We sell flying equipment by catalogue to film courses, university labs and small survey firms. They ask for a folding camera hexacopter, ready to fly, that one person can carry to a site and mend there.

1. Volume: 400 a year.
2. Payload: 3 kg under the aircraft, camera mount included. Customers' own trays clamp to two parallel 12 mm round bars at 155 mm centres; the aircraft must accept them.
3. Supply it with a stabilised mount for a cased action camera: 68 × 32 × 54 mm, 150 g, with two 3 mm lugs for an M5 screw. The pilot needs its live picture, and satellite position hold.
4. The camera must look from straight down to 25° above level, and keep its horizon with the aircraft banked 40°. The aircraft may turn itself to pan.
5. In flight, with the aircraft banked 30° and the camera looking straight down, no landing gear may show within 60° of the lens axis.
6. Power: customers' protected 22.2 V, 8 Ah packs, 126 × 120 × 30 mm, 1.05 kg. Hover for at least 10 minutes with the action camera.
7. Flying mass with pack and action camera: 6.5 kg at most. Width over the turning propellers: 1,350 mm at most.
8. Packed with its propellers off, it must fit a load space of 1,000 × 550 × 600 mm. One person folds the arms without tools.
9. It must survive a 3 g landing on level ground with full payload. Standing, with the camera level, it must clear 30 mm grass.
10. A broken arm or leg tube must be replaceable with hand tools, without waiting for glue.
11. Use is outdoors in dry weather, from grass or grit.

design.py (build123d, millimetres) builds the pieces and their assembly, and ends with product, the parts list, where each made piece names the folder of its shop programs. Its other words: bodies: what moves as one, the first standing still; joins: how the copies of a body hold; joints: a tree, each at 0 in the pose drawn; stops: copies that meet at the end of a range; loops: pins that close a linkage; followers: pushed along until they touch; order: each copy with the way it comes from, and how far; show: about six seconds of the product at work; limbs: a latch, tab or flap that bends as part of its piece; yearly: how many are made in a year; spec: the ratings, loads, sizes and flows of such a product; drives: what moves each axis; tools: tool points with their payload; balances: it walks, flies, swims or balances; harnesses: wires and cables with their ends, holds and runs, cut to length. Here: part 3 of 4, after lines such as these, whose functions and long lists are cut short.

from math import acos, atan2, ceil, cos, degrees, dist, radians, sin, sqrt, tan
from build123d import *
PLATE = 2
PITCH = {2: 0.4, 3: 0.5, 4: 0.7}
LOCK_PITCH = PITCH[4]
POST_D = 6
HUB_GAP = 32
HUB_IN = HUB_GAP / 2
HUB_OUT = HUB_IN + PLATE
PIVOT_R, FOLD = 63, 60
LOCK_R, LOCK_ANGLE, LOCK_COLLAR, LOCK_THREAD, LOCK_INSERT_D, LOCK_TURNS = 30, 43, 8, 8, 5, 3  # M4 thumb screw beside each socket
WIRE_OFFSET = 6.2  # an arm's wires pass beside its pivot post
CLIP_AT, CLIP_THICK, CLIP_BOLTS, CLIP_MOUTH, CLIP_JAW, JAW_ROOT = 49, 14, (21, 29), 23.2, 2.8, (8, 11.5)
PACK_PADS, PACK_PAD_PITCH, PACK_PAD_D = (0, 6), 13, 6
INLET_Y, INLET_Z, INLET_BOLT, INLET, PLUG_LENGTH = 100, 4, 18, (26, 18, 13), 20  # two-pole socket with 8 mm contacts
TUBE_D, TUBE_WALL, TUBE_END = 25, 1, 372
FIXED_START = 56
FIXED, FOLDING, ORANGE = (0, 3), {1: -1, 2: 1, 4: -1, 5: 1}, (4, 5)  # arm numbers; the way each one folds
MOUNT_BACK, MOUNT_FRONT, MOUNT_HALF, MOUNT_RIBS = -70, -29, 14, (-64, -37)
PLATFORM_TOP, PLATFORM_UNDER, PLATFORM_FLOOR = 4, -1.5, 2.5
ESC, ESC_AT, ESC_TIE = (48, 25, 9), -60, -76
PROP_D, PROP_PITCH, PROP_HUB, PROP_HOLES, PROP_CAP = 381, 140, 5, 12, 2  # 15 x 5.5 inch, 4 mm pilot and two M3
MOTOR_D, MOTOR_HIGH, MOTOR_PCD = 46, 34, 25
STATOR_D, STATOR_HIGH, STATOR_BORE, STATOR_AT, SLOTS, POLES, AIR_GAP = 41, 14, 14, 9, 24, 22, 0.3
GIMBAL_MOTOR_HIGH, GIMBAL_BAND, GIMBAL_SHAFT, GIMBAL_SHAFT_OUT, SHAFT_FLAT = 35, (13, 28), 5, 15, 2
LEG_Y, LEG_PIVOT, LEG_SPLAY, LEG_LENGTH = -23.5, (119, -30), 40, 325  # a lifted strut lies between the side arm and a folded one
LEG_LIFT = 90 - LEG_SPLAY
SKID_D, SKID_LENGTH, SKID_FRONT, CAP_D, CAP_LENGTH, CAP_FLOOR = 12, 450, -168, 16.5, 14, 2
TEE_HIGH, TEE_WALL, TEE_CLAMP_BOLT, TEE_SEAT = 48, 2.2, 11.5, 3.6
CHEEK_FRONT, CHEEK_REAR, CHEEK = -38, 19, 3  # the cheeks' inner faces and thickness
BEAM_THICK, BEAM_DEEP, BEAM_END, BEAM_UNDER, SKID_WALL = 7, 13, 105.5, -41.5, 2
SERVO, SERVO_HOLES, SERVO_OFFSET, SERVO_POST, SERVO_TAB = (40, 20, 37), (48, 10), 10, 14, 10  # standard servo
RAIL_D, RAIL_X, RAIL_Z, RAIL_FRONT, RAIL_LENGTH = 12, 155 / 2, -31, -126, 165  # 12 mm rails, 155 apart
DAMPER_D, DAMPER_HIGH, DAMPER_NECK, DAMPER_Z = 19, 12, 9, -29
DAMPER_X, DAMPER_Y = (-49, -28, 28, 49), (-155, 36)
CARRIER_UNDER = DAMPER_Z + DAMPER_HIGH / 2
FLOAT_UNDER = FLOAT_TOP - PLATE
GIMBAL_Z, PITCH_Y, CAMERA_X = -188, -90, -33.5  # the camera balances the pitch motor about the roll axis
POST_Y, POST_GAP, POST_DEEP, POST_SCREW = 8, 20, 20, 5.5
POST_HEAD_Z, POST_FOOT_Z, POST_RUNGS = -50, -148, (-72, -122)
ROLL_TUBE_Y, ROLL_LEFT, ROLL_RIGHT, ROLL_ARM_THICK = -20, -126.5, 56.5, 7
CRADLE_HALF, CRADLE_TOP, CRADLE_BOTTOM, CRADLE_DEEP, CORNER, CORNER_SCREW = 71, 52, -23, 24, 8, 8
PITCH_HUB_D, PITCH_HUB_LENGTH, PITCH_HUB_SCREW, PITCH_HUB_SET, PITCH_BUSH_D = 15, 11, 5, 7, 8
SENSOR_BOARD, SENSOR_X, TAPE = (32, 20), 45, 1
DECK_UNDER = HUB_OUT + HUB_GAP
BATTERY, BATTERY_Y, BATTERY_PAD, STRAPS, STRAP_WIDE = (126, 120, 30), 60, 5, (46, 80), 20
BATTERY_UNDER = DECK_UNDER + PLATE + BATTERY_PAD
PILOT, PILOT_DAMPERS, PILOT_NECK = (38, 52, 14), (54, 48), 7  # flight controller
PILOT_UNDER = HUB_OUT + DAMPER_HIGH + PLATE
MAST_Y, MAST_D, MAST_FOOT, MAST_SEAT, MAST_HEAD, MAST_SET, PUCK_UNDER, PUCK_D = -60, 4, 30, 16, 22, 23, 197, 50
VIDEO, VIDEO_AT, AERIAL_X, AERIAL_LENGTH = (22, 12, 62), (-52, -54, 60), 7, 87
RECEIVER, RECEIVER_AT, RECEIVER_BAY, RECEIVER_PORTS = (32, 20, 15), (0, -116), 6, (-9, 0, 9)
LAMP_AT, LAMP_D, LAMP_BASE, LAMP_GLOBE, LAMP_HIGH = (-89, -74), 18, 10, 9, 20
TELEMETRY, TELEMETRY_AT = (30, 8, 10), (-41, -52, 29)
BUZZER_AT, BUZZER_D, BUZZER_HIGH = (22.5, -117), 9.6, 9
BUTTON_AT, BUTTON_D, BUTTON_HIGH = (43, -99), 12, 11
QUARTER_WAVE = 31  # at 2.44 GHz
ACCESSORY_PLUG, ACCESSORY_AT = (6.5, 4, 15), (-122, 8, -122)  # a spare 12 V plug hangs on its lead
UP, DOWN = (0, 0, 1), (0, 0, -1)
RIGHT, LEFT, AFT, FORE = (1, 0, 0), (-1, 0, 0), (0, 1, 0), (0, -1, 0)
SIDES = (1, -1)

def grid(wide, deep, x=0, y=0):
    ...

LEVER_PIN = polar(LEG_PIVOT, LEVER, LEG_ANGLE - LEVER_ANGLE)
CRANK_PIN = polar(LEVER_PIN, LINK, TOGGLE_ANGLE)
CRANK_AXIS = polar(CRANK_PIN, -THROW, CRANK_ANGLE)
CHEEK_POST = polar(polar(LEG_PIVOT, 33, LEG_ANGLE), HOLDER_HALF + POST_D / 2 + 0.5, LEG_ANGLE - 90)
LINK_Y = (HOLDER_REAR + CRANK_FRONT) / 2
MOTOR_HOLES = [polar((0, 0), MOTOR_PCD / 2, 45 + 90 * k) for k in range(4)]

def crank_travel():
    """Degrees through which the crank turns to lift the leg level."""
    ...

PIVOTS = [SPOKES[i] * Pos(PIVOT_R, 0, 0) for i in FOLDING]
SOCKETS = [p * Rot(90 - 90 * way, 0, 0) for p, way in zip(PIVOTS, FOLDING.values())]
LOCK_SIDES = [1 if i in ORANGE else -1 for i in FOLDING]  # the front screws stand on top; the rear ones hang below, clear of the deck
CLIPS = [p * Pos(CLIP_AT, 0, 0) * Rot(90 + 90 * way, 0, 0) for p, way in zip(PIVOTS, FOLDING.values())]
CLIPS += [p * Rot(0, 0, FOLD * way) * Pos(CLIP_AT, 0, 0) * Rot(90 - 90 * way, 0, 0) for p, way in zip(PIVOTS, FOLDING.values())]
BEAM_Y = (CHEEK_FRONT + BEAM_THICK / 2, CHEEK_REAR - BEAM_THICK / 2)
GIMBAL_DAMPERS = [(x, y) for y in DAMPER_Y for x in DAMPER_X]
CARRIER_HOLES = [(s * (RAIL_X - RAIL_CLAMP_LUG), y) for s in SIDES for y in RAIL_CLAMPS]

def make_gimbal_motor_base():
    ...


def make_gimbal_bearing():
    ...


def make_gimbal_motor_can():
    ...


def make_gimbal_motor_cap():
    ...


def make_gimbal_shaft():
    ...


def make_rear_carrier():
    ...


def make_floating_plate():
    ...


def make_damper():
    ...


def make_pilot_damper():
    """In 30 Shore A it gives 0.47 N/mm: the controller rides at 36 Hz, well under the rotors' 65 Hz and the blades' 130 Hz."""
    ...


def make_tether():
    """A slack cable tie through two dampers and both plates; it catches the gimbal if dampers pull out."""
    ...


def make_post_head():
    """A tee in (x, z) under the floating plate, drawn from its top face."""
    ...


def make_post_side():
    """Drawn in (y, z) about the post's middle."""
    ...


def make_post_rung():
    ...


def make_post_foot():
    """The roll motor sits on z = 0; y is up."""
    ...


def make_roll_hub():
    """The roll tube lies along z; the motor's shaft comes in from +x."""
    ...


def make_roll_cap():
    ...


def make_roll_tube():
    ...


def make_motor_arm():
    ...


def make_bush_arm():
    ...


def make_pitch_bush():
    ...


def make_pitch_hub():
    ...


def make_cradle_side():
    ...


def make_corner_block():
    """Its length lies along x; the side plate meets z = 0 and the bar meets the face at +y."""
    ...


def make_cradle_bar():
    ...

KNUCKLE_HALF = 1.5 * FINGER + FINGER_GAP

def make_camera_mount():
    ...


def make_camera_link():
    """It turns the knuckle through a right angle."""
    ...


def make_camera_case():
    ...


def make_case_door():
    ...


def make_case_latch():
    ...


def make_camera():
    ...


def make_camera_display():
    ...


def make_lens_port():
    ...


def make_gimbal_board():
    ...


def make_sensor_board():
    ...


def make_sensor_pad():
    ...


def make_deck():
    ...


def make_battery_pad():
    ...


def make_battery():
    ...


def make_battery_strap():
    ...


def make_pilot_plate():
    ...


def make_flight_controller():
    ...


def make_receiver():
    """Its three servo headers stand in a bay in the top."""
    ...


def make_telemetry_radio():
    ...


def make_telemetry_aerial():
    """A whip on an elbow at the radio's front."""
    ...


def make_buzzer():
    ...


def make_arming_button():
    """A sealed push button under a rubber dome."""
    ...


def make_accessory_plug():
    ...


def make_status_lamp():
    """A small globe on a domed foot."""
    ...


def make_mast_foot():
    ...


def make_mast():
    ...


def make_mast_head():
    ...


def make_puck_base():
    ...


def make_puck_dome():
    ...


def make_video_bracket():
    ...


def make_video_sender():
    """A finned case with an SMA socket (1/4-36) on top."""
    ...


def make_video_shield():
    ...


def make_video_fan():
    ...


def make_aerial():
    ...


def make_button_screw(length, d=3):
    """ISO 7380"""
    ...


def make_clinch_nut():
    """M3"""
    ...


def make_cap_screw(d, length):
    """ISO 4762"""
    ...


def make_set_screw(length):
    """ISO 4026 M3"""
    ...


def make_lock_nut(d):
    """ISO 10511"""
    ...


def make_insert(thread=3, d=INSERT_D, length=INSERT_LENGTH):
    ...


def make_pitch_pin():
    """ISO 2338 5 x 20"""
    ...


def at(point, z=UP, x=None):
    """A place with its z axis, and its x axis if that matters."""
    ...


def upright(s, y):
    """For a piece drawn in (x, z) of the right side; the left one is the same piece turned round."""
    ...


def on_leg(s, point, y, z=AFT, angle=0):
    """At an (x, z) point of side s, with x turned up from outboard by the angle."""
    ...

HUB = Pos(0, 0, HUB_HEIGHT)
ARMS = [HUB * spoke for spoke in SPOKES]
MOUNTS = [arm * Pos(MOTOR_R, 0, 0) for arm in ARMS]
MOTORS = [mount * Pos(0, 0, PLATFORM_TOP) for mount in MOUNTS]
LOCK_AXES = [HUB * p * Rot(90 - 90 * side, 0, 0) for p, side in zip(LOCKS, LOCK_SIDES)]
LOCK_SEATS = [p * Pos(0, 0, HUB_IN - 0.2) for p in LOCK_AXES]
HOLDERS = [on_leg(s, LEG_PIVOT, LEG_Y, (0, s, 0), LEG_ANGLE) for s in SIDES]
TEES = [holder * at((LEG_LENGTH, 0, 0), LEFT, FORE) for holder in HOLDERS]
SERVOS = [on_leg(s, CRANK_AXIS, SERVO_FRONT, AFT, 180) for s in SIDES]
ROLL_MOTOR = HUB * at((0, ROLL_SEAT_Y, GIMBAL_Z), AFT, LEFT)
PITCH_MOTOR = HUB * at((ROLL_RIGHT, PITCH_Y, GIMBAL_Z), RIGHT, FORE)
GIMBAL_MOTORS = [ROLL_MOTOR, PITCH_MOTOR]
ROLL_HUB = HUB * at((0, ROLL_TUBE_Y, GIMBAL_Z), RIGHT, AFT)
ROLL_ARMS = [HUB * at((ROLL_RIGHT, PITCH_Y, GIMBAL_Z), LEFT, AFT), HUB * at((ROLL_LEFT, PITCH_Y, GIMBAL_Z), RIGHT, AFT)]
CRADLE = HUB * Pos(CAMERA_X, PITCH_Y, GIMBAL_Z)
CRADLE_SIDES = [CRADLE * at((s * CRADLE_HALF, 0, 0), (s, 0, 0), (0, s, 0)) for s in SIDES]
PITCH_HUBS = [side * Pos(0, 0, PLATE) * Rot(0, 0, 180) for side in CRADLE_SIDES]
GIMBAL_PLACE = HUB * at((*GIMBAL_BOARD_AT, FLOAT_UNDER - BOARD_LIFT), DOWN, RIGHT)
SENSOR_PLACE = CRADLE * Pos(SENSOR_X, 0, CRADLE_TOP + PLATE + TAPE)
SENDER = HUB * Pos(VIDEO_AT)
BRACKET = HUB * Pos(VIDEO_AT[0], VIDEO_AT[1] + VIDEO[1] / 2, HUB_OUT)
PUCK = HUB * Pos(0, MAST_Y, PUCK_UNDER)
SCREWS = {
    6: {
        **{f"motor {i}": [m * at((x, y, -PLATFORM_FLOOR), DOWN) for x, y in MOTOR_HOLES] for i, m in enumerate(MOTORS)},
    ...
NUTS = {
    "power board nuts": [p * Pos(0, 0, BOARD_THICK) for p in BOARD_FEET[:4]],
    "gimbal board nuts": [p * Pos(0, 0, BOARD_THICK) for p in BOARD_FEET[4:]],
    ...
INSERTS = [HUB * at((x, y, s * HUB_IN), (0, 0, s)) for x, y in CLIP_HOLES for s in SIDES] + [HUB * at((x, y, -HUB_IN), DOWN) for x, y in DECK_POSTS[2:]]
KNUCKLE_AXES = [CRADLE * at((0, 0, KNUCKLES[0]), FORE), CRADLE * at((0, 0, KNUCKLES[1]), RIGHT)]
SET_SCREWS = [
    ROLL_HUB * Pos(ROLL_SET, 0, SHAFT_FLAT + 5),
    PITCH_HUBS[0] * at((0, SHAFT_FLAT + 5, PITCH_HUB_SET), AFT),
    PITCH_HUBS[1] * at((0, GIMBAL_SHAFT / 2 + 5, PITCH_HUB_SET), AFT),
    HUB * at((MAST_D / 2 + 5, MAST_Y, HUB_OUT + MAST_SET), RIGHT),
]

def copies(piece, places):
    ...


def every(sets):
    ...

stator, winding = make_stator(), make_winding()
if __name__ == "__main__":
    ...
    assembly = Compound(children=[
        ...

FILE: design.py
        HUB * Pos(0, 0, CARRIER_UNDER) * make_rear_carrier(),  # Rear carrier-1
        HUB * Pos(0, 0, FLOAT_UNDER) * make_floating_plate(),  # Floating plate-1
        *copies(make_damper(), [HUB * Pos(x, y, DAMPER_Z) for x, y in GIMBAL_DAMPERS]),  # Damper
        *copies(make_tether(), [HUB * Pos(s * sum(DAMPER_X[:2]) / 2, y, DAMPER_Z) for y in DAMPER_Y for s in SIDES]),  # Tether
        *copies(make_pilot_damper(), [HUB * Pos(x, y, HUB_OUT + DAMPER_HIGH / 2) for x, y in grid(*PILOT_DAMPERS)]),  # Pilot damper
        GIMBAL_PLACE * make_gimbal_board(),  # Gimbal board-1
        upright(1, POST_Y) * Pos(0, FLOAT_UNDER) * make_post_head(),  # Post head-1
        *copies(make_post_side(), [HUB * at((s * (POST_GAP + PLATE) / 2, POST_Y, 0), RIGHT, AFT) for s in SIDES]),  # Post side
        *copies(make_post_rung(), [HUB * at((-POST_GAP / 2, POST_Y, z), RIGHT) for z in POST_RUNGS]),  # Post rung
        ROLL_MOTOR * make_post_foot(),  # Post foot-1
        *copies(make_gimbal_motor_base(), GIMBAL_MOTORS),  # Gimbal motor base
        *copies(stator, [m * Pos(0, 0, GIMBAL_BAND[0]) for m in GIMBAL_MOTORS]),  # Gimbal stator
        *copies(winding, [m * Pos(0, 0, GIMBAL_BAND[0]) for m in GIMBAL_MOTORS]),  # Gimbal winding
        *copies(make_gimbal_bearing(), [m * Pos(0, 0, z) for m in GIMBAL_MOTORS for z in (0, GIMBAL_BAND[0] + STATOR_HIGH - 5)]),  # Gimbal bearing
        *copies(make_gimbal_motor_can(), GIMBAL_MOTORS),  # Gimbal motor can
        *copies(make_gimbal_motor_cap(), GIMBAL_MOTORS),  # Gimbal motor cap
        *copies(make_gimbal_shaft(), [ROLL_MOTOR * Rot(0, 0, 90), PITCH_MOTOR]),  # Gimbal shaft
        ROLL_HUB * make_roll_hub(),  # Roll hub-1
        ROLL_HUB * make_roll_cap(),  # Roll cap-1
        ROLL_HUB * Pos(0, 0, ROLL_LEFT) * make_roll_tube(),  # Roll tube-1
        ROLL_ARMS[0] * make_motor_arm(),  # Motor arm-1
        ROLL_ARMS[1] * make_bush_arm(),  # Bush arm-1
        ROLL_ARMS[1] * make_pitch_bush(),  # Pitch bush-1
        PITCH_HUBS[1] * make_pitch_pin(),  # Pitch pin-1
        *copies(make_pitch_hub(), PITCH_HUBS),  # Pitch hub
        *copies(make_cradle_side(), CRADLE_SIDES),  # Cradle side
        *copies(make_corner_block(), [side * Pos(0, CRADLE_TOP - CORNER / 2) for side in CRADLE_SIDES]),  # Corner block
        CRADLE * Pos(0, 0, CRADLE_TOP) * make_cradle_bar(),  # Cradle bar-1
        SENSOR_PLACE * Pos(0, 0, -TAPE) * make_sensor_pad(),  # Sensor pad-1
        SENSOR_PLACE * make_sensor_board(),  # Sensor board-1
        CRADLE * make_camera_mount(),  # Camera mount-1
        CRADLE * make_camera_link(),  # Camera link-1
        CRADLE * make_camera_case(),  # Camera case-1
        CRADLE * make_case_door(),  # Case door-1
        CRADLE * make_case_latch(),  # Case latch-1
        CRADLE * make_camera(),  # Camera-1
        CRADLE * make_camera_display(),  # Camera display-1
        CRADLE * make_lens_port(),  # Lens port-1
        HUB * Pos(0, 0, DECK_UNDER) * make_deck(),  # Deck-1
        HUB * Pos(0, 0, DECK_UNDER + PLATE) * make_battery_pad(),  # Battery pad-1
        HUB * Pos(0, BATTERY_Y, BATTERY_UNDER) * make_battery(),  # Battery-1
        *copies(make_battery_strap(), [HUB * Pos(0, y, DECK_UNDER) for y in STRAPS]),  # Battery strap
        HUB * Pos(0, 0, PILOT_UNDER - PLATE) * make_pilot_plate(),  # Pilot plate-1
        HUB * Pos(0, 0, PILOT_UNDER) * make_flight_controller(),  # Flight controller-1
        HUB * Pos(*RECEIVER_AT, HUB_OUT) * make_receiver(),  # Receiver-1
        HUB * Pos(*LAMP_AT, HUB_OUT) * make_status_lamp(),  # Status lamp-1
        HUB * Pos(*BUZZER_AT, HUB_OUT) * make_buzzer(),  # Buzzer-1
        HUB * Pos(*BUTTON_AT, HUB_OUT) * make_arming_button(),  # Arming button-1
        HUB * Pos(TELEMETRY_AT) * make_telemetry_radio(),  # Telemetry radio-1
        HUB * Pos(TELEMETRY_AT) * make_telemetry_aerial(),  # Telemetry aerial-1
        HUB * at(ACCESSORY_AT, DOWN, RIGHT) * make_accessory_plug(),  # Accessory plug-1
        HUB * Pos(0, MAST_Y, HUB_OUT) * make_mast_foot(),  # Mast foot-1
        HUB * Pos(0, MAST_Y, HUB_OUT + MAST_FOOT - MAST_SEAT) * make_mast(),  # Mast-1
        PUCK * Rot(180, 0, 0) * make_mast_head(),  # Mast head-1
        PUCK * make_puck_base(),  # Puck base-1
        PUCK * make_puck_dome(),  # Puck dome-1
        BRACKET * make_video_bracket(),  # Video bracket-1
        SENDER * make_video_sender(),  # Video sender-1
        SENDER * make_video_shield(),  # Video shield-1
        SENDER * make_video_fan(),  # Video fan-1
        SENDER * Pos(AERIAL_X, 0, VIDEO[2]) * make_aerial(),  # Aerial-1
        *copies(make_button_screw(6), every(SCREWS[6])),  # Screw M3x6
        *copies(make_button_screw(8), every(SCREWS[8])),  # Screw M3x8
        *copies(make_button_screw(10), every(SCREWS[10])),  # Screw M3x10
        *copies(make_button_screw(12), every(SCREWS[12])),  # Screw M3x12
        *copies(make_button_screw(16), every(SCREWS[16])),  # Screw M3x16
        *copies(make_button_screw(20), every(SCREWS[20])),  # Screw M3x20
        *copies(make_button_screw(25), every(SCREWS[25])),  # Screw M3x25
        *copies(make_button_screw(30), every(SCREWS[30])),  # Screw M3x30
        *copies(make_button_screw(8, 4), [on_leg(s, LEG_PIVOT, y, z) for s in SIDES for y, z in ((CHEEK_REAR + CHEEK, AFT), (CHEEK_FRONT - CHEEK, FORE))]),  # Pivot screw
        *copies(make_clinch_nut(), [HUB * Pos(x, y, CARRIER_UNDER + PLATE) for x, y in CARRIER_HOLES]),  # Clinch nut
        *copies(make_insert(), INSERTS),  # Insert
        *copies(make_lock_nut(3), every(NUTS)),  # Lock nut
        *copies(make_set_screw(5), SET_SCREWS),  # Set screw
        *copies(make_cap_screw(2, 6), [side * at((k * PITCH_HUB_SCREW, 0, 0), DOWN) for side in CRADLE_SIDES for k in SIDES]),  # Hub screw
        *copies(make_cap_screw(3, 12), [tee * at((TEE_SEAT, 0, TEE_CLAMP_BOLT), RIGHT) for tee in TEES]),  # Skid screw
        *copies(make_cap_screw(5, 25), [p * Pos(0, 0, KNUCKLE_HALF) for p in KNUCKLE_AXES]),  # Knuckle screw
        *copies(make_lock_nut(5), [p * at((0, 0, -KNUCKLE_HALF), DOWN) for p in KNUCKLE_AXES]),  # Knuckle nut
    ])


# ---------------------------------------------------------------- pieces

CARBON = "phenolic laminate"
ALLOY, HARD_ALLOY = "aluminium 6061-T6", "aluminium 7075-T6"
SILICONE_ORANGE = "#f26a1b plastic"
SMA = {"d": 6.35, "pitch": 25.4 / 36}
BLACK, CARBON_BLACK, ANODISED_ORANGE, GOLD = "#161618 anodised aluminium", "#1d1e20 plastic", "#e2560f anodised aluminium", "brass"


def made(material, finish, *names):
    return {name: {"folder": name.lower().replace(" nose", "").replace(" ", "_"), "material": material, "finish": finish} for name in names}


def unit(name, parts):
    """The parts of one bought unit: finish, material, grams and tapped holes of each."""
    return {part: {"bought": name, "finish": finish, "material": material, "grams": grams, **({"threads": more[0]} if more else {})} for part, (finish, material, grams, *more) in parts.items()}


def tapped(points, start, end):
    return [{"male": False, "d": 3, "pitch": PITCH[3], "from": [x, y, start], "to": [x, y, end]} for x, y in points]


PIECES = {
    **made(CARBON, CARBON_BLACK, "Lower plate", "Upper plate", "Fixed tube", "Folding tube", "Front cheek", "Rear cheek", "Strut", "Rail",
           "Post side", "Roll tube", "Cradle side", "Cradle bar", "Deck", "Pilot plate"),
    **made(ALLOY, BLACK, "Front carrier", "Rear carrier", "Floating plate"),
    **made("carbon fibre", CARBON_BLACK, "Skid"),  # laminate would break in a landing on one skid end
    **made(HARD_ALLOY, BLACK, "Mast"),
    **made(ALLOY, BLACK, "Arm clamp", "Upper mount", "Lower mount", "Tip spacer", "Leg beam", "Crank stop", "Leg holder", "Crank housing", "Rail plug", "Cheek post", "Rail clamp", "Post head",
           "Post foot", "Roll hub", "Roll cap", "Motor arm", "Bush arm", "Corner block", "Mast foot", "Mast head", "Propeller cap"),
    **made(ALLOY, ANODISED_ORANGE, "Upper nose mount", "Lower nose mount", "Tip nose spacer", "Rail hanger"),
    **made(ALLOY, "aluminium", "Pitch hub"),
    **made("aluminium 5052-H32", BLACK, "Video bracket"),
    **made(HARD_ALLOY, BLACK, "Leg crank"),
    **made("hardened shaft steel", "blackened steel", "Leg pin"),
    **made("stainless steel 303", "stainless steel", "Lever pin"),
    **made("phosphor bronze", "bronze", "Leg link"),
    **made("PTFE", "white plastic", "Pitch bush"),
    **made("acetal (POM)", "black plastic", "Lock ring", "Leg spacer"),
    **made("PA6", "black plastic", "Arm clip"),
    **made("PA6-GF30", "black plastic", "Arm socket", "Socket cap", "Tee"),
    **made("PA12", "black plastic", "Inlet holder"),
    **made("rubber EPDM", "black rubber", "Skid cap", "Skid plug"),
    **made("foam", "dark grey plastic", "Battery pad", "Sensor pad"),
    **made("FR4", "black plastic", "Power board", "Gimbal board", "Sensor board"),
    **unit("brushless outrunner motor 4114, 320 rpm/V, 22.2 V 30 A", {
        "Motor base": (BLACK, ALLOY, 18, tapped(MOTOR_HOLES, 0, 4.5)),
        "Motor stator": ("steel", "electrical steel M270-35A", 50),
        "Motor winding": ("copper", "copper", 27),
        "Motor bearing": ("steel", "bearing steel 100Cr6", 1),
        "Motor bell": (BLACK, ALLOY, 47, tapped([(s * PROP_HOLES / 2, 0) for s in SIDES], MOTOR_HIGH, MOTOR_HIGH - 6.5)),
        "Motor shaft": ("steel", "steel C45", 4)}),
    **unit("brushless gimbal motor 4114, 12 V 1 A, 16 ohm between leads", {
        "Gimbal motor base": (GOLD, ALLOY, 22, tapped(MOTOR_HOLES, 0, 5)),
        "Gimbal stator": ("steel", "electrical steel M270-35A", 50),
        "Gimbal winding": ("copper", "copper", 18),
        "Gimbal bearing": ("steel", "bearing steel 100Cr6", 2),
        "Gimbal motor can": (BLACK, "mild steel S235", 28),
        "Gimbal motor cap": (GOLD, ALLOY, 11),
        "Gimbal shaft": ("steel", "steel C45", 7)}),
    **unit("retract servo, standard size, metal gears 300:1, 5 V 1 A, 2 N m", {
        "Servo": ("black plastic", "PA6", 52),
        "Servo output": ("steel", "steel C45", 3, tapped([(0, 0)], -5, 2))}),
    **unit("carbon propeller 15 x 5.5 inch, anticlockwise", {"Left propeller": (CARBON_BLACK, "carbon fibre", 21)}),
    **unit("carbon propeller 15 x 5.5 inch, clockwise", {"Right propeller": (CARBON_BLACK, "carbon fibre", 21)}),
    **unit("brushless speed controller 40 A 22.2 V, opto, sleeved, with low-voltage cut-off", {"Speed controller": ("black plastic", "FR4", 24)}),
    **unit("cable tie 3.6 x 150", {"Controller tie": ("black plastic", "PA6", 0.6)}),
    **unit("cable tie 3.6 x 150, 180 N", {"Tether": ("black plastic", "PA6", 0.5)}),
    **unit("self-adhesive PVC tape 19 wide", {"Tape wrap": ("black plastic", "PVC", 1)}),
    **unit("slotted spring pin ISO 8752 3 x 28, stainless", {"Strut pin": ("stainless steel", "stainless spring steel 301", 1)}),
    **unit("wrapped bronze bush ISO 3547 10 x 12 x 20", {"Crank bush": ("bronze", "phosphor bronze", 6)}),
    **unit("rubber grommet, bore 12, for a 16 hole in a 3 mm wall", {"Grommet": ("black rubber", "rubber", 1)}),
    **unit("gimbal damper ball 19 x 12, silicone 50 Shore A, for 9 mm holes in 2 mm plates", {"Damper": (SILICONE_ORANGE, "silicone", 1.6)}),

    **unit("flight controller damper ball 19 x 12, silicone 30 Shore A, for 7 mm holes in 2 mm plates", {"Pilot damper": (SILICONE_ORANGE, "silicone", 0.9)}),
    **unit("round aluminium standoff 6 x 32, M3 female at both ends", {"Hub post": (BLACK, ALLOY, 2, tapped([(0, 0)], 0, 10) + tapped([(0, 0)], HUB_GAP, HUB_GAP - 10))}),
    **unit("round aluminium standoff 6 x 20, M3 female at both ends", {"Post rung": (BLACK, ALLOY, 1.2, tapped([(0, 0)], 0, 7) + tapped([(0, 0)], POST_GAP, POST_GAP - 7))}),
    **unit("round aluminium standoff 6 x 14, tapped M3 through", {"Servo post": (BLACK, ALLOY, 0.8, tapped([(0, 0)], 0, SERVO_POST))}),
    **unit("nylon spacer 6 x 3.2 x 3", {"Board spacer": ("black plastic", "PA6", 0.1)}),
    **unit("action camera flat mount with three fingers, to screw on", {"Camera mount": ("black plastic", "PC", 14)}),
    **unit("action camera pivot arm, short, 90 degrees", {"Camera link": ("black plastic", "PC", 4)}),
    **unit("crimp socket housing, 2 poles at 2.54 mm, 3 A", {"Accessory plug": ("black plastic", "PA6", 0.5)}),
    **unit("anti-spark connector pair, two 8 mm contacts, 120 A, 300 A peak", {"Power inlet": ("black plastic", "PA6", 14), "Battery plug": ("black plastic", "PA6", 14)}),
    **unit("lithium polymer battery 6S 22.2 V 8 Ah 25C, protected: management board against short circuit and deep discharge, 100 A fuse", {"Battery": ("#33363a plastic", "PVC", 1050)}),
    **unit("hook-and-loop strap 20 x 400", {"Battery strap": ("black fabric", "fabric", 6)}),
    **unit("flight controller with gyroscopes, accelerometers and barometer, 5 V 0.3 A", {"Flight controller": ("#b8bcc0 plastic", "ABS", 27)}),
    **unit("radio receiver 2.4 GHz S.Bus, 5 V 0.1 A", {"Receiver": ("white plastic", "ABS", 11)}),
    **unit("LED status lamp 5 V 0.5 W", {"Status lamp": ("white plastic", "PC", 6)}),
    **unit("piezo buzzer 5 V 0.03 A", {"Buzzer": ("black plastic", "ABS", 1)}),
    **unit("sealed arming push button 5 V 0.05 A", {"Arming button": ("#e0603c plastic", "ABS", 2)}),
    **unit("telemetry radio 915 MHz with whip aerial, 5 V 0.1 A", {"Telemetry radio": ("white plastic", "ABS", 5), "Telemetry aerial": ("#e8e2c4 plastic", "ABS", 2)}),
    **unit("satellite receiver with compass, 5 V 0.1 A", {"Puck base": ("dark grey plastic", "ABS", 18), "Puck dome": ("white plastic", "ABS", 7)}),
    **unit("video transmitter 5.8 GHz 12 V 0.4 A with fan and rod aerial", {
        "Video sender": (BLACK, ALLOY, 26, [{**SMA, "male": True, "from": [AERIAL_X, 0, VIDEO[2]], "to": [AERIAL_X, 0, VIDEO[2] + 6]}]),
        "Video shield": ("aluminium", ALLOY, 2), "Video fan": ("grey plastic", "ABS", 4),
        "Aerial": ("black plastic", "ABS", 8, [{**SMA, "male": False, "from": [0, 0, 0], "to": [0, 0, 6]}])}),
    **unit("action camera with its own cell, in a clear case", {
        "Camera case": ("clear", "PC", 48), "Case door": ("clear", "PC", 11), "Case latch": ("black plastic", "PC", 3),
        "Camera": ("#b9bcc0 plastic", "ABS", 73), "Camera display": ("dark grey plastic", "glass", 1), "Lens port": ("black plastic", "PC", 14)}),
    **{f"Screw M3x{length}": {"bought": f"ISO7380 M3x{length}"} for length in SCREWS},
    "Pivot screw": {"bought": "ISO7380 M4x8"},
    "Clinch nut": {"bought": "CLINCH M3"},
    "Insert": {"bought": "INSERT M3x6"},
    "Lock insert": {"bought": "INSERT M4x8"},
    **unit("knurled thumb screw DIN 464 M4 x 8, black stainless, with nylon locking patch", {
        "Lock screw": ("blackened steel", "stainless steel 304", 8, [{"male": True, "d": 4, "pitch": LOCK_PITCH, "from": [0, 0, 0], "to": [0, 0, -LOCK_THREAD]}])}),
    "Lock nut": {"bought": "ISO10511 M3"},
    "Set screw": {"bought": "ISO4026 M3x5"},
    "Hub screw": {"bought": "ISO4762 M2x6"},
    "Skid screw": {"bought": "ISO4762 M3x12"},
    "Knuckle screw": {"bought": "ISO4762 M5x25"},
    "Knuckle nut": {"bought": "ISO10511 M5"},
    "Pitch pin": {"bought": "ISO2338 5x20"},
}


# ---------------------------------------------------------------- bodies, joints and order

def spot(place, x=0, y=0, z=0):
    return [round(v, 3) for v in (place * Pos(x, y, z)).position]


def way(place, direction=UP):
    return [round(v, 6) for v in (place * Pos(direction)).position - place.position]


def named(piece, *numbers):
    return [f"{piece}-{n}" for n in numbers]


def each(n, *pieces):
    return [f"{piece}-{n}" for piece in pieces]


def fastener_sets():
    """Each set of screws or nuts: its copies, the way it comes from, and how far."""
    found = {}
    for piece, sets, length in [(f"Screw M3x{n}", sets, n) for n, sets in SCREWS.items()] + [("Lock nut", NUTS, 5)]:
        first = 1
        for name, places in sets.items():
            found[name] = (named(piece, *range(first, first + len(places))), way(places[0]), length + 3)
            first += len(places)
    return found


FASTENERS = fastener_sets()


def screws(*sets):
    return [copy for name in sets for copy in FASTENERS[name][0]]


def put(what, source=None, travel=40):
    step = {"put": [what] if isinstance(what, str) else what}
    return {**step, "from": list(source), "travel": travel} if source else step


def drive_in(*sets):
    return [put(*FASTENERS[name]) for name in sets]


def hinge(name, on, moves, place, axis, **more):
    return {"name": name, "type": "hinge", "on": on, "moves": moves, "at": spot(place), "axis": list(axis), **more}


BODIES = {"frame": ["Lower plate-1"]}
JOINS, JOINTS, DRIVES, LOOPS, STOPS, LIMBS, FOLLOWERS, GROUPS = ([] for _ in range(8))
TUBES = [f"Fixed tube-{FIXED.index(i) + 1}" if i in FIXED else f"Folding tube-{list(FOLDING).index(i) + 1}" for i in range(6)]
PROPELLERS = [f"{('Left', 'Right')[i % 2]} propeller-{i // 2 + 1}" for i in range(6)]


def add_clip(k, arm_tube):
    """Both jaws spring aside as the tube passes."""
    clip, place = f"Arm clip-{k}", HUB * CLIPS[k - 1]
    for s, jaw in ((1, f"clip {k} first jaw"), (-1, f"clip {k} second jaw")):
        LIMBS.append({"name": jaw, "of": clip, "box": [[-CLIP_THICK, -HUB_IN, min(0, s * HUB_IN)], [CLIP_THICK, JAW_ROOT[0] - 1.5, max(0, s * HUB_IN)]],
                      "at": spot(place, 0, JAW_ROOT[0], s * JAW_ROOT[1]), "axis": way(place, (-s, 0, 0)), "range": [0, 4.5]})
        FOLLOWERS.append({"joint": jaw, "between": [jaw, arm_tube], "toward": -1})
    GROUPS.append({"group": f"clip {k}", "steps": [put(clip), put(named("Insert", 4 * k - 3, 4 * k - 1), UP, 10), put(named("Insert", 4 * k - 2, 4 * k), DOWN, 10)]})


def add_arm(i):
    n, arm_tube, inward = i + 1, TUBES[i], way(ARMS[i], LEFT)
    upper, lower, spacer = each(ORANGE.index(i) + 1, "Upper nose mount", "Lower nose mount", "Tip nose spacer") if i in ORANGE else each(n, "Upper mount", "Lower mount", "Tip spacer")
    still = each(n, "Motor base", "Motor stator", "Motor winding") + named("Motor bearing", 2 * n - 1, 2 * n)
    turning = each(n, "Motor bell", "Motor shaft")
    controller, tie = each(n, "Speed controller", "Controller tie")
    steps = [put(upper), put(still + turning, UP), *drive_in(f"motor {i}"), put([arm_tube, spacer], DOWN), put(lower, DOWN), *drive_in(f"mount {i}", f"tip {i}"),
             put(controller, DOWN), {"put": [tie], "in_place": "tied"}]
    JOINS.extend([[upper, arm_tube, "clamp"], [lower, arm_tube, "clamp"]])
    JOINS.extend([[controller, lower, "glue"], [tie, controller, "tie"]])  # double-sided tape and a ratchet cable tie
    carrier = "frame"
    if i in FOLDING:
        k, carrier = list(FOLDING).index(i) + 1, f"arm {n}"
        socket, cap, clip, insert, lock, ring, far_clip = *each(k, "Arm socket", "Socket cap", "Arm clip", "Lock insert", "Lock screw", "Lock ring"), f"Arm clip-{k + 4}"
        outward, plate = (UP, "Upper plate-1") if LOCK_SIDES[k - 1] > 0 else (DOWN, "Lower plate-1")
        BODIES[carrier] = [arm_tube, socket, cap, insert, upper, lower, spacer, controller, tie, *still, *screws(f"motor {i}", f"mount {i}", f"tip {i}", f"socket {k}", f"socket nuts {k}")]
        BODIES[f"lock {n}"] = [lock, ring]
        GROUPS.append({"group": f"lock {k}", "steps": [put(lock), put(ring, way(LOCK_AXES[k - 1], DOWN), 20)]})
        JOINS.extend([[socket, arm_tube, "clamp"], [cap, arm_tube, "clamp"], [ring, lock, "press"]])
        JOINS.append([insert, socket if FOLDING[i] == LOCK_SIDES[k - 1] else cap, "press"])  # knurled and set with heat
        JOINTS.append(hinge(f"lock {n}", carrier, f"lock {n}", LOCK_SEATS[k - 1], outward, type="screw", pitch=LOCK_PITCH, range=[0, 360 * ceil(LOCK_THREAD / LOCK_PITCH)], comes_out=True))
        JOINTS.append(hinge(f"fold {n}", "frame", carrier, HUB * PIVOTS[k - 1], (0, 0, FOLDING[i]), range=[0, FOLD], after={f"lock {n}": 360 * LOCK_TURNS}, holds_by=[ring, plate]))
        STOPS.extend([{"joint": f"fold {n}", "at": 0, "between": [arm_tube, clip]}, {"joint": f"fold {n}", "at": FOLD, "between": [arm_tube, far_clip]}])
        add_clip(k, arm_tube)
        add_clip(k + 4, arm_tube)
        steps += [put(f"@clip {k}", inward, 60), put(socket, way(SOCKETS[k - 1])), put(cap, way(SOCKETS[k - 1], DOWN)), *drive_in(f"socket {k}", f"socket nuts {k}"), put(insert, outward, 12)]
    else:
        halves = [4 * FIXED.index(i) + k for k in (1, 2, 3, 4)]
        JOINS.extend([half, arm_tube, "clamp"] for half in named("Arm clamp", *halves))
        steps += [put(named("Arm clamp", *halves[::2]), UP), put(named("Arm clamp", *halves[1::2]), DOWN), *drive_in(*(f"clamp {k}" for k in halves))]
    BODIES[f"rotor {n}"] = [*turning, PROPELLERS[i], f"Propeller cap-{n}", *screws(f"propeller {i}")]
    JOINTS.append(hinge(f"rotor {n}", carrier, f"rotor {n}", MOTORS[i], (UP, DOWN)[i % 2]))
    DRIVES.append({"joint": f"rotor {n}", "by": each(n, "Motor stator", "Motor bell"), "rated": 0.45, "peak": 0.9, "speed": 7100 * 6})
    GROUPS.append({"group": f"arm {n}", "steps": steps})


def add_leg(n, s, side):
    holder, strut, skid, link, crank, servo, output, stop = each(n, "Leg holder", "Strut", "Skid", "Leg link", "Leg crank", "Servo", "Servo output", "Crank stop")
    housing, bush, spacer, rail, plug = each(n, "Crank housing", "Crank bush", "Leg spacer", "Rail", "Rail plug")
    grommets, pivot_screws = (named(piece, 2 * n - 1, 2 * n) for piece in ("Grommet", "Pivot screw"))
    tee, cap, skid_plug, skid_screw, strut_pin = each(n, "Tee", "Skid cap", "Skid plug", "Skid screw", "Strut pin")
    BODIES[f"{side} leg"] = [holder, strut, strut_pin, tee, skid, cap, skid_plug, skid_screw, f"Lever pin-{n}", *screws(f"holder {s}", f"tee {s}", f"tee nut {s}", f"skid nut {s}")]
    BODIES[f"{side} crank"] = [crank, output, *screws(f"crank {s}")]
    BODIES[f"{side} link"] = [link]
    JOINS.extend([[holder, strut, "clamp"], [strut_pin, holder, "press"], [tee, skid, "clamp"], [cap, skid, "press"], [skid_plug, skid, "press"], [f"Lever pin-{n}", holder, "press"],
                  [grommets[0], "Leg beam-2", "press"], [grommets[1], f"Rail hanger-{n}", "press"], *([rail, g, "press"] for g in grommets),
                  [bush, housing, "press"], [plug, rail, "glue"], *([clamp, rail, "clamp"] for clamp in named("Rail clamp", 2 * n - 1, 2 * n))])
    JOINTS.extend([
        hinge(f"{side} crank", "frame", f"{side} crank", on_leg(s, CRANK_AXIS, CHEEK_REAR), (0, s, 0), range=[0, crank_travel()], lifted=True),
        hinge(f"{side} link", f"{side} crank", f"{side} link", on_leg(s, CRANK_PIN, LINK_Y), (0, s, 0)),
        hinge(f"{side} leg", "frame", f"{side} leg", on_leg(s, LEG_PIVOT, LEG_Y), (0, -s, 0), range=[-0.2, LEG_LIFT], lifted=True)])  # it dips as the crank passes centre
    LOOPS.append({"between": [f"{side} link", f"{side} leg"], "at": spot(on_leg(s, LEVER_PIN, LINK_Y)), "axis": [0, 1, 0]})
    STOPS.append({"joint": f"{side} crank", "at": 0, "between": [crank, stop]})
    DRIVES.append({"joint": f"{side} crank", "by": [servo, output], "rated": 1, "peak": 2, "speed": 60})
    outboard, downward = way(TEES[n - 1], RIGHT), way(HOLDERS[n - 1], RIGHT)
    GROUPS.append({"group": f"{side} foot", "steps": [
        put(tee), put(skid, AFT, -SKID_FRONT), put(skid_screw, outboard, 25), *drive_in(f"skid nut {s}"), put(cap, FORE), put(skid_plug, AFT)]})
    GROUPS.append({"group": f"{side} strut", "steps": [
        put(holder), put(link, AFT), put(f"Lever pin-{n}", AFT), put(strut, downward), put(strut_pin, FORE), *drive_in(f"holder {s}"),
        put(f"@{side} foot", downward), *drive_in(f"tee {s}", f"tee nut {s}")]})
    GROUPS.append({"group": f"{side} rail", "steps": [put(rail), put(plug, AFT)]})
    GROUPS.append({"group": f"{side} leg", "steps": [
        put(housing), put(bush, AFT), put(f"Rear cheek-{n}", AFT), put([*each(n, "Leg pin", "Cheek post"), stop], FORE),
        put(pivot_screws[0], AFT, 12), *drive_in(f"rear cheek {s}", f"crank stop {s}"),
        put(named("Servo post", *range(4 * n - 3, 4 * n + 1)), AFT), *drive_in(f"servo posts {s}"), put([servo, output], AFT), *drive_in(f"servo {s}"),
        put(crank, FORE, 50), *drive_in(f"crank {s}"), put(spacer, FORE, 50), put(f"@{side} strut", FORE, 50),
        put(f"Front cheek-{n}", FORE), put(pivot_screws[1], FORE, 12), *drive_in(f"front cheek {s}")]})


for arm_number in range(6):
    add_arm(arm_number)
add_leg(1, 1, "right")
add_leg(2, -1, "left")
BODIES["right leg"].append("Tape wrap-2")

GIMBAL_STILL = [each(n, "Gimbal motor base", "Gimbal stator", "Gimbal winding") + named("Gimbal bearing", 2 * n - 1, 2 * n) for n in (1, 2)]
GIMBAL_TURNING = [each(n, "Gimbal motor can", "Gimbal motor cap", "Gimbal shaft") for n in (1, 2)]
CARRIERS = each(1, "Front carrier", "Rear carrier")
CAMERA = each(1, "Camera case", "Case door", "Case latch", "Camera", "Camera display", "Lens port")
BODIES["roll frame"] = [*GIMBAL_TURNING[0], *GIMBAL_STILL[1], *each(1, "Roll hub", "Roll cap", "Roll tube", "Motor arm", "Bush arm", "Pitch bush", "Set screw"),
                        *screws("roll cap", "roll arm 0", "roll arm 1", "gimbal motor 1")]
BODIES["cradle"] = [*GIMBAL_TURNING[1], *CAMERA, *each(1, "Cradle bar", "Camera mount", "Camera link", "Sensor pad", "Sensor board", "Pitch pin"),
                    *(copy for n in (1, 2) for copy in each(n, "Pitch hub", "Cradle side", "Corner block", "Knuckle screw", "Knuckle nut")),
                    *named("Hub screw", 1, 2, 3, 4), *named("Set screw", 2, 3),
                    *screws("cradle side 0", "cradle side 1", "cradle bar", "camera mount", "camera mount nuts", "trim 0", "trim 1", "trim nut 0", "trim nut 1")]
JOINTS += [hinge("roll", "frame", "roll frame", ROLL_MOTOR, AFT, range=[-45, 45]), hinge("pitch", "roll frame", "cradle", PITCH_MOTOR, RIGHT, range=[-30, 90])]
DRIVES += [{"joint": joint, "by": each(n, "Gimbal stator", "Gimbal motor can"), "rated": 0.1, "peak": 0.18, "speed": 150} for n, joint in ((1, "roll"), (2, "pitch"))]
JOINS += [
    *([f"Insert-{k + 1}", f"Arm clip-{k // 4 + 1}" if k < 32 else "Inlet holder-1", "press"] for k in range(len(INSERTS))),  # knurled and set with heat
    ["Video shield-1", "Video sender-1", "glue"], ["Video fan-1", "Video sender-1", "glue"],
    *([f"Damper-{n}", plate, "snap"] for n in range(1, 9) for plate in (CARRIERS[n > 4], "Floating plate-1")),
    *([f"Pilot damper-{n}", plate, "snap"] for n in range(1, 5) for plate in ("Upper plate-1", "Pilot plate-1")),
    *([f"Tether-{(n + 1) // 2}", f"Damper-{n}", "linked"] for n in range(1, 9)),
    *([f"Clinch nut-{n + 1}", CARRIERS[n % 2], "press"] for n in range(4)),
    ["Tape wrap-1", "Fixed tube-1", "glue"], ["Tape wrap-2", "Strut-1", "glue"],
    *([copy, "Roll tube-1", "clamp"] for copy in each(1, "Roll hub", "Roll cap", "Motor arm", "Bush arm")),
    ["Pitch bush-1", "Bush arm-1", "press"],
    ["Camera mount-1", "Camera link-1", "clamp"], ["Camera link-1", "Camera case-1", "clamp"],  # about 120 N of a knuckle screw's 1 kN close its fingers' play
    *([f"Battery strap-{n}", copy, "tie"] for n in (1, 2) for copy in ("Battery-1", "Deck-1")),  # closed by hook and loop
    *([f"{a}-1", f"{b}-1", "glue"] for a, b in [  # epoxy in the seats, double-sided tape on the flats
        ("Power inlet", "Inlet holder"), ("Mast head", "Mast"), ("Puck base", "Mast head"), ("Sensor pad", "Cradle bar"), ("Sensor board", "Sensor pad"), ("Battery pad", "Deck"),
        ("Flight controller", "Pilot plate"), ("Receiver", "Upper plate"), ("Status lamp", "Upper plate"), ("Buzzer", "Upper plate"), ("Arming button", "Upper plate"),
        ("Video sender", "Video bracket"), ("Telemetry radio", "Video bracket")]),
]

ORDER = [
    *GROUPS,
    {"group": "cradle", "steps": [
        put("Cradle bar-1"), put(named("Corner block", 1, 2), DOWN), *drive_in("cradle bar"),
        put("Cradle side-1", RIGHT), put("Cradle side-2", LEFT), *drive_in("cradle side 0", "cradle side 1", "trim 0", "trim nut 0", "trim 1", "trim nut 1"),
        put("Pitch hub-1", RIGHT), put(named("Hub screw", 1, 2), LEFT, 10), put("Pitch hub-2", LEFT), put(named("Hub screw", 3, 4), RIGHT, 10),
        put("Pitch pin-1", LEFT), put("Set screw-3", way(SET_SCREWS[2]), 8),
        put("Camera mount-1", DOWN), *drive_in("camera mount", "camera mount nuts"),
        put("Camera link-1", DOWN), put("Knuckle screw-1", FORE, 25), put("Knuckle nut-1", AFT, 10),
        put(CAMERA, DOWN), put("Knuckle screw-2", RIGHT, 25), put("Knuckle nut-2", LEFT, 10), put("Sensor pad-1", UP), put("Sensor board-1", UP)]},
    {"group": "roll frame", "steps": [
        put("Motor arm-1"), put(GIMBAL_STILL[1] + GIMBAL_TURNING[1], RIGHT), *drive_in("gimbal motor 1"), put("Roll tube-1", LEFT), *drive_in("roll arm 0")]},
    {"group": "bush arm", "steps": [put("Bush arm-1"), put("Pitch bush-1", RIGHT)]},
    *({"group": f"carrier {k}", "steps": [put(plate), put(named("Clinch nut", k + 1, k + 3), UP, 10)]} for k, plate in enumerate(CARRIERS)),
    {"group": "gimbal", "steps": [
        put("Floating plate-1"), put("Post head-1", DOWN), *drive_in("post head"),
        put("Post side-1", RIGHT), put(["Post foot-1", *named("Post rung", 1, 2)], LEFT), *drive_in("post side 1"), put("Post side-2", LEFT), *drive_in("post side -1"),
        put(named("Board spacer", 5, 6, 7, 8), DOWN), put("Gimbal board-1", DOWN), *drive_in("gimbal board", "gimbal board nuts"),
        put(GIMBAL_STILL[0] + GIMBAL_TURNING[0], AFT), *drive_in("gimbal motor 0"), put("Roll hub-1", FORE), put("Set screw-1", way(SET_SCREWS[0]), 8),
        put("@roll frame", FORE), put("Roll cap-1", FORE), *drive_in("roll cap"),
        put("@cradle", LEFT, 20), put("Set screw-2", way(SET_SCREWS[1]), 8), put("@bush arm", LEFT), *drive_in("roll arm 1"),
        put(named("Damper", *range(1, 9)), UP), put("@carrier 0", UP), put("@carrier 1", UP), {"put": named("Tether", 1, 2, 3, 4), "in_place": "tied"}]},
    {"group": "inlet", "steps": [put("Inlet holder-1"), put(named("Insert", 33, 34), DOWN, 10), put("Power inlet-1", AFT)]},
    {"group": "top", "steps": [
        put("Upper plate-1"), put([*named("Hub post", 5, 6, 7, 8), "Mast foot-1"], UP), *drive_in("upper plate"),
        put("Video bracket-1", UP), *drive_in("bracket", "bracket nuts"), put(named("Pilot damper", 1, 2, 3, 4), UP)]},
    put("Lower plate-1"),
    put(named("Hub post", 1, 2, 3, 4), UP), *(put(f"@clip {k}", UP) for k in range(5, 9)), put("@inlet", UP), *drive_in("hub below"),
    put(named("Leg beam", 1, 2), DOWN), *drive_in("beams"), put(named("Grommet", 1, 3), AFT, 12),
    put(named("Rail hanger", 1, 2), DOWN), *drive_in("hangers"), put(named("Grommet", 2, 4), FORE),
    put(named("Board spacer", 1, 2, 3, 4), UP), put("Power board-1", UP), *drive_in("power board", "power board nuts"),
    *(put(f"@arm {n}", UP, 60) for n in range(1, 7)), *drive_in("arms below"),
    put("@right leg", DOWN), put("@left leg", DOWN), *drive_in("front beam", "rear beam"),
    put("Accessory plug-1", DOWN), {"put": named("Tape wrap", 1, 2), "in_place": "wound"},
    put("@top", UP), *drive_in("hub above"), *(put(f"@lock {k}", way(p), 15) for k, p in enumerate(LOCK_AXES, 1)),
    put(named("Rail clamp", 2, 4), DOWN), put("@right rail", AFT, 190), put("@left rail", AFT, 190), put(named("Rail clamp", 1, 3), FORE), *drive_in("rail clamps"),
    {"put": ["@gimbal"], "path": [[0, 13.5, 0], [0, 0, -60]]}, *drive_in("carriers"),
    put("Pilot plate-1", UP), put(each(1, "Flight controller", "Receiver", "Status lamp", "Buzzer", "Arming button"), UP), put(each(1, "Telemetry radio", "Telemetry aerial"), UP),
    put("Mast-1", UP), put("Set screw-4", RIGHT, 8), put("Mast head-1", UP), put(each(1, "Puck base", "Puck dome"), UP),
    put(each(1, "Video sender", "Video shield", "Video fan", "Aerial"), FORE),
    put("Deck-1", UP), *drive_in("deck"), put("Battery pad-1", UP), put("Battery-1", UP), {"put": named("Battery strap", 1, 2), "in_place": "tied"}, put("Battery plug-1", AFT, 25),
    put(PROPELLERS, UP), put(named("Propeller cap", *range(1, 7)), UP), *drive_in(*(f"propeller {i}" for i in range(6))),
]


# ---------------------------------------------------------------- wiring

# Rails and what hangs on them
#   VBAT 22.2 V  protected pack with a 100 A fuse, 120 A anti-spark plug (the only hard disconnect), 16 mm2 silicone leads (100 A), power board.
#                92 A with all rotors at rated torque, which is full throttle; 182 A for the moment in which all speed up at peak torque.
#                Six 40 A speed controllers by the "Arm" harnesses: 15 A, 30 A peak, each on a 20 A fuse (F1 to F6), an XT30 and
#                AWG16 silicone wire (21 A). Each controller drives its motor by "Phases".
#   Each converter has a 2 A fuse of its own (F7 to F10), so that no fault in legs or payload stops the flight controller.
#   +5V   2 A    U1: flight controller by "Pilot", and from it "Puck", "Radio", "Telemetry", "Lamp" and "Arming" (buzzer and button), 0.75 A in all.
#   +5VS  2 A    U2: both leg servos by "Servo", 1 A each at most. The linkages are mirror images, so each servo has its own
#                output of the flight controller, and LEG2 is set to run the other way.
#   +12V  2 A    U3: the gimbal board by "Gimbal feed", 0.75 A for each 16 ohm motor and 0.1 A for itself.
#                Its bridges U2 and U3 drive the motors by "Roll" and "Pitch"; "Sensor" brings back attitude and video.
#   +12VA 2 A    U4: transmitter by "Video" and the lead "Accessory".
# There are no brakes or encoders. The radio and the arming button disarm the motors. The flight controller reads an eleventh of VBAT on PACK, and lands before the pack cuts off.
PACK_VOLTS, ARM_AMPS, CONVERTER_AMPS = 22.2, 15, 2.1
PILOT_AMPS, SERVO_AMPS, GIMBAL_MOTOR_AMPS, VIDEO_AMPS, ACCESSORY_AMPS = 0.75, 1, 0.75, 0.4, 0.3
GIMBAL_AMPS = 2 * GIMBAL_MOTOR_AMPS + 0.1
PACK_AMPS = round(6 * ARM_AMPS + CONVERTER_AMPS)
PILOT_NETS = ["+5V", "GND", *(f"M{n}" for n in range(1, 7)), "LEG1", "LEG2", "TILT", "PACK"]
GIMBAL_FEED, VIDEO_FEED = ["+12V", "GND", "TILT", "VIDEO"], ["+12VA", "GND", "VIDEO"]
SENSOR_NETS = ["+3V3", "GND", "SDA", "SCL", "VIDEO", "GND"]
PUCK_NETS = ["+5V", "TX", "RX", "SCL", "SDA", "GND"]  # the six-pin Pixhawk GPS port: serial for the satellite receiver, I2C for the compass


def hub(*points):
    return [spot(HUB, *point) for point in points]


def pads(board, ref, **more):
    return {"board": f"{board} board-1", "ref": ref, **more}


def end(on, by, point, out, row, place=HUB, **more):
    return {**({"on": on} if on else {}), "by": by, "at": spot(place, *point), "out": way(place, out), "row": way(place, row), **more}


def tie(on, point, along, place=HUB):
    return {"tie": on, "at": spot(place, *point), "along": way(place, along)}


def taped(on, point, along, place=HUB, by="tape"):
    return {"by": by, "on": on, "at": spot(place, *point), "along": way(place, along)}


def harness(name, first, second, run, wires, holds=None, after=None, cover=None):
    """One run between two ends; wires are (net, size and colour, amps), pin for pin."""
    via = ["a", *run, "b"]
    return {"name": name, **({"after": after} if after else {}), "ends": {"a": first, "b": second}, "holds": holds or {}, "runs": [{"via": via, "cover": cover} if cover else via],
            "wires": [[net, f"a.{pin}", f"b.{pin}", kind, amps] for pin, (net, kind, amps) in enumerate(wires, 1)]}


def cores(nets, gauge, colours, amps):
    """Like wires; signals carry next to nothing."""
    return [(net, f"AWG{gauge} silicone {colour}", amps if net.startswith(("+", "ARM", "GND")) or net.endswith(("_U", "_V", "_W")) else 0.01) for net, colour in zip(nets, colours.split())]


def phases(motor):
    return [f"{motor}_{phase}" for phase in "UVW"]


def arm_harnesses(i):
    """Supply and signal plug into the power board and run inside the tube; once the arm is in, a tie holds them to a fold's post, or a dab of silicone in a fixed arm."""
    n, mount, esc = i + 1, MOUNTS[i], f"Speed controller-{i + 1}"
    level, under = -MOUNT_HALF - ESC[2] / 2, -MOUNT_HALF - ESC[2] - 3.2
    if i in FOLDING:
        k = list(FOLDING).index(i)
        root = tie(f"Hub post-{k + 1}", (0, -WIRE_OFFSET, -2 * FOLDING[i]), (0.8, 0, 0.6 * FOLDING[i]), HUB * SOCKETS[k] * Rot(0, 0, 20))
    else:
        root = taped(TUBES[i], (FIXED_START + 10, 0, -8), RIGHT, ARMS[i], "glue")
    way_out = [spot(ARMS[i], 220, 0, -4), spot(ARMS[i], TUBE_END - 6, 0, 4), spot(mount, -23, 0, -7)]
    wires = cores(["GND", f"ARM{n}"], 16, "black red", ARM_AMPS) + cores([f"M{n}", "GND"], 26, "white black", 0.01)
    supply = {"name": f"Arm {n}", "after": f"@arm {n}", "holds": {"root": root},
              "ends": {"power": pads("Power", f"J{n}", out=way(ARMS[i], RIGHT), keyed="length"), "signal": pads("Power", f"J{20 + n}", keyed="length"),
                       "controller": end(esc, "lead", (ESC_AT + ESC[0] / 2, 0, level), RIGHT, AFT, mount, pitch=3)},
              "runs": [["power", 17, "root"], ["signal", 36, "root"], {"via": ["root", 358, *way_out, "controller"], "cover": "twisted"}],
              "wires": [[net, plug, f"controller.{pin}", *wire] for pin, (plug, (net, *wire)) in enumerate(zip(("power.1", "power.2", "signal.1", "signal.2"), wires), 1)]}
    loop = [78, spot(mount, -111, 4, -26), spot(mount, -94, 6, -33), "tape", 84, spot(mount, -27, 0, -32), spot(mount, -7, 0, -18)]
    motor = harness(f"Phases {n}", end(esc, "bullet", (ESC_AT - ESC[0] / 2, 0, level), LEFT, AFT, mount, pitch=6), end(f"Motor base-{n}", "lead", (-16, 0, PLATFORM_TOP), DOWN, AFT, mount, pitch=3),
                    loop, cores(phases(f"M{n}"), 16, "black black black", ARM_AMPS), {"tape": taped(esc, (ESC_AT + 4, 0, under), RIGHT, mount)}, after=f"Controller tie-{n}")
    return supply, motor


def servo_harness(n, s):
    lead = end(f"Servo-{n}", "lead", (SERVO_OFFSET + SERVO[0] / 2, 0, SERVO[2] - 5), RIGHT, UP, SERVOS[n - 1], pitch=1.2)
    run = [112, *hub((s * 43, -14, 4), (s * 48, -13, -12), (s * 58, -13, -23), (s * RAIL_X, -11, -21.5), (s * 93, -4, -35)), "beam", 58, *hub((s * 97, 45, -42))]
    return harness(f"Servo {n}", pads("Power", f"J{8 + n}", keyed="label"), lead, run, cores([f"LEG{n}", "+5VS", "GND"], 26, "orange red brown", SERVO_AMPS),
                   {"beam": taped("Leg beam-2", (s * 94, BEAM_Y[1], BEAM_UNDER - 2), AFT)}, after="@left leg", cover="sleeve")


PILOT_Z = PILOT_UNDER + PILOT[2] / 2
PACK_WIRES = [("VBAT", "16 mm2 silicone red", PACK_AMPS), ("GND", "16 mm2 silicone black", PACK_AMPS)]
# Every plug goes into the power board while the hub is open. The main lead is soldered from below, through the lower plate's opening.
HARNESSES = [
    *(one for i in range(6) for one in arm_harnesses(i)),
    servo_harness(1, 1), servo_harness(2, -1),
    harness("Battery lead", end("Battery-1", "lead", (0, BATTERY_Y + BATTERY[1] / 2, BATTERY_UNDER + 14), AFT, RIGHT, pitch=PACK_PAD_PITCH),
            end("Battery plug-1", "solder", (0, INLET_Y + INLET[1] / 2 + PLUG_LENGTH, INLET_Z), AFT, RIGHT, pitch=PACK_PAD_PITCH), [125, *hub((0, 164, 39))], PACK_WIRES, after="Battery plug-1"),
    harness("Main lead", pads("Power", "J7"), end("Power inlet-1", "solder", (0, INLET_Y - INLET[1] / 2, INLET_Z), FORE, RIGHT, pitch=PACK_PAD_PITCH),
            [101, *hub((0, 12, 10), (0, 25, 16), (0, 50, 7))], PACK_WIRES, after="Power board-1"),
    harness("Pilot", pads("Power", "J8", after="@arm 6"), end("Flight controller-1", "JST GH 12", (PILOT[0] / 2, 0, PILOT_Z), RIGHT, AFT), [90, *hub((5, -6, 18), (24, -2, 23), (38, 0, 31))],
            cores(PILOT_NETS, 26, "red black white white white white white white orange orange yellow blue", PILOT_AMPS), after="Flight controller-1", cover="braid"),
    {"name": "Radio", "after": "Flight controller-1",  # three servo leads: S.Bus, the receiver's telemetry port and its signal strength
     "ends": {"pilot": end("Flight controller-1", "JST GH 7", (-10, -PILOT[1] / 2, PILOT_Z), FORE, RIGHT),
              **{port: end("Receiver-1", "Dupont 3", (x, RECEIVER_AT[1], HUB_OUT + RECEIVER[2] - RECEIVER_BAY), UP, RIGHT, keyed="label") for port, x in zip(("bus", "port", "level"), RECEIVER_PORTS)}},
     "holds": {"fork": {"at": spot(HUB, -9, -78, 42), "along": list(FORE)}},
     "runs": [{"via": ["pilot", 50, "fork"], "cover": "sleeve"}, *(["fork", 56, *hub((x, -106, 52)), port] for port, x in zip(("bus", "port", "level"), RECEIVER_PORTS))],
     "wires": [[net, f"pilot.{pin}", plug, *wire] for pin, (plug, (net, *wire)) in enumerate(zip(
         ("bus.1", "bus.2", "bus.3", "port.1", "port.3", "level.1", "level.3"), cores(["SBUS", "+5V", "GND", "PORT", "GND", "RSSI", "GND"], 28, "white red black white black white black", 0.1)), 1)]},
    {"name": "Arming", "after": "Flight controller-1",
     "ends": {"pilot": end("Flight controller-1", "JST GH 4", (1.5, -PILOT[1] / 2, PILOT_Z), FORE, RIGHT, keyed="label"),
              "buzzer": end("Buzzer-1", "lead", (BUZZER_AT[0], BUZZER_AT[1] + BUZZER_D / 2, HUB_OUT + 3), AFT, RIGHT, pitch=1.2),
              "button": end("Arming button-1", "lead", (BUTTON_AT[0] - BUTTON_D / 2, BUTTON_AT[1], HUB_OUT + 3), LEFT, AFT, pitch=1.2)},
     "holds": {"tape": taped("Upper plate-1", (10, -86, HUB_OUT + 1.4), FORE)},
     "runs": [["pilot", 66, *hub((13, -60, 25)), "tape"], ["tape", 31, "buzzer"], ["tape", 36, *hub((20, -99, 21)), "button"]],
     "wires": [[net, f"pilot.{pin}", lead, *wire] for pin, (lead, (net, *wire)) in enumerate(zip(
         ("buzzer.1", "buzzer.2", "button.1", "button.2"), cores(["+5V", "BUZZ", "SAFE", "GND"], 28, "red black red black", 0.03)), 1)]},
    harness("Telemetry", end("Flight controller-1", "JST GH 4", (-PILOT[0] / 2, -12, PILOT_Z), LEFT, AFT, keyed="label"),
            end("Telemetry radio-1", "JST GH 4", (-TELEMETRY[0] / 2, 0, TELEMETRY[2] / 2), LEFT, AFT, HUB * Pos(TELEMETRY_AT)),
            [92, *hub((-55, -18, 38), (-74, -42, 31))], cores(["+5V", "GND", "UP", "DOWN"], 28, "red black white green", 0.1), after="Telemetry radio-1", cover="white sleeve"),
    harness("Lamp", end("Flight controller-1", "JST GH 2", (-PILOT[0] / 2, 0, PILOT_Z), LEFT, AFT), end("Status lamp-1", "lead", (LAMP_AT[0], LAMP_AT[1] + LAMP_D / 2, HUB_OUT + 3), AFT, RIGHT, pitch=1.2),
            [122, *hub((-70, -8, 41), (-87, -38, 35))], cores(["+5V", "LAMP"], 28, "red black", 0.1), after="Flight controller-1", cover="red sleeve"),
    harness("Puck", end("Puck base-1", "lead", (2, MAST_Y - 16, PUCK_UNDER), DOWN, RIGHT, pitch=1), end("Flight controller-1", "JST GH 6", (11, -PILOT[1] / 2, PILOT_Z), FORE, RIGHT),
            [39, "high", 73, *hub((-7, MAST_Y - 4, 120)), "low", 82, *hub((10, MAST_Y, 58))], cores(PUCK_NETS, 28, "red white green yellow blue black", 0.1),
            {"high": tie("Mast-1", (0, MAST_Y - 3.8, 162), DOWN), "low": tie("Mast-1", (0, MAST_Y - 3.8, 92), DOWN)}, after="Puck base-1", cover="sleeve"),
    harness("Video", pads("Power", "J12", after="@arm 6"), end("Video sender-1", "JST ZH 3", VIDEO_AT, DOWN, RIGHT), [112, *hub((-7, -16, 20), (-11, -34, 24), (-24, -42, 37), (-38, -52, 44), (-48, -54, 46))],
            cores(VIDEO_FEED, 26, "white black yellow", VIDEO_AMPS), after="Video sender-1", cover="white sleeve"),
    {"name": "Receiver aerial", "after": "Flight controller-1",  # micro-coax, with its screen taken off for the last quarter wave
     "ends": {"a": end("Receiver-1", "lead", (RECEIVER_AT[0] + RECEIVER[0] / 2, RECEIVER_AT[1] + 6, HUB_OUT + 11), RIGHT, AFT),
              "screen": {"by": "strip", "at": spot(HUB, 182, -39, QUARTER_WAVE - 60), "along": list(DOWN)}, "tip": end(None, "open", (182, -39, -60), UP, AFT)},
     "holds": {"tape": taped("Upper plate-1", (96, -39, HUB_OUT + 0.8), RIGHT)},
     "runs": [["a", 130, *hub((58, -102, 22), (78, -74, 21), (82, -48, 21)), "tape", 113, *hub((155, -39, 13)), "screen"], ["screen", QUARTER_WAVE, "tip"]],
     "cables": [{"kind": "coax 1.13, 50 ohm, grey", "d": 1.13, "from": "a", "to": "screen", "cores": [["RF", "1", "1", "white", 0.01]]}],
     "wires": [["RF", "screen.1", "tip.1", "AWG32 PTFE white", 0.01]]},
    harness("Accessory", pads("Power", "J13"), end("Accessory plug-1", "Dupont 2", ACCESSORY_AT, UP, RIGHT, drawn="Accessory plug-1"),
            [108, *hub((-42, 12, 10), (-48, -6, 9), (-51, -18, -4), (-52, -19, -22), (-62, -8, -25)), "beam", 69, *hub((-106, 6, -38)), "post", 56], cores(["+12VA", "GND"], 26, "red black", ACCESSORY_AMPS),
            {"beam": taped("Leg beam-2", (-88, CHEEK_REAR - BEAM_THICK - 1.5, -21.5), LEFT),
             "post": taped("Cheek post-2", (POST_D / 2 + 1.6 - CHEEK_POST[0], ACCESSORY_AT[1], CHEEK_POST[1]), DOWN)}, after="Accessory plug-1", cover="red sleeve"),
    harness("Gimbal feed", pads("Power", "J11", after="@arm 6"), pads("Gimbal", "J1"),
            [104, *hub((3, -28, 7)), "nose", 118, *hub((0, -131, -21), (5, -155, -29), (-2, -178, -34)), "plate", 72, *hub((2, -122, -62))],
            cores(GIMBAL_FEED, 26, "red black white yellow", GIMBAL_AMPS),
            {"nose": {**taped("Lower plate-1", (0, -100, 1.8 - HUB_IN), FORE), "after": "@arm 6"},
             "plate": taped("Floating plate-1", (-10, DAMPER_Y[0], FLOAT_UNDER - 1.8), AFT)}, after="@gimbal", cover="red sleeve"),
    harness("Roll", pads("Gimbal", "J2", keyed="label"), end("Gimbal motor base-1", "lead", (-MOTOR_D / 2, 0, 10), LEFT, UP, ROLL_MOTOR, pitch=1.2),
            [90, *hub((46, -80, -66)), "plate", 100, *hub((24, 8, -58)), "post", 105, *hub((20, 14, -150), (33, 12, -178))], cores(phases("ROLL"), 26, "black black black", GIMBAL_MOTOR_AMPS),
            {"plate": tie("Floating plate-1", (28, -36, FLOAT_UNDER - 2), (-0.45, 0.9, 0)), "post": tie("Post side-1", (13.5, 15, -100), DOWN)}, after="@bush arm", cover="sleeve"),
    harness("Pitch", pads("Gimbal", "J3", keyed="label"), end("Gimbal motor base-2", "lead", (-MOTOR_D / 2, 0, 10), LEFT, UP, PITCH_MOTOR, pitch=1.2),
            [125, *hub((34, -58, -80), (18, -12, -76)), "post", 125, *hub((16, -6, -160), (13, -8, -200)), "tube", 78, *hub((53, -24, -201), (66, -45, -194))], cores(phases("PITCH"), 26, "black red black", GIMBAL_MOTOR_AMPS),
            {"post": tie("Post side-1", (13.5, 1, -100), DOWN), "tube": tie("Roll tube-1", (32, ROLL_TUBE_Y, GIMBAL_Z - 7.4), RIGHT)}, after="@bush arm"),
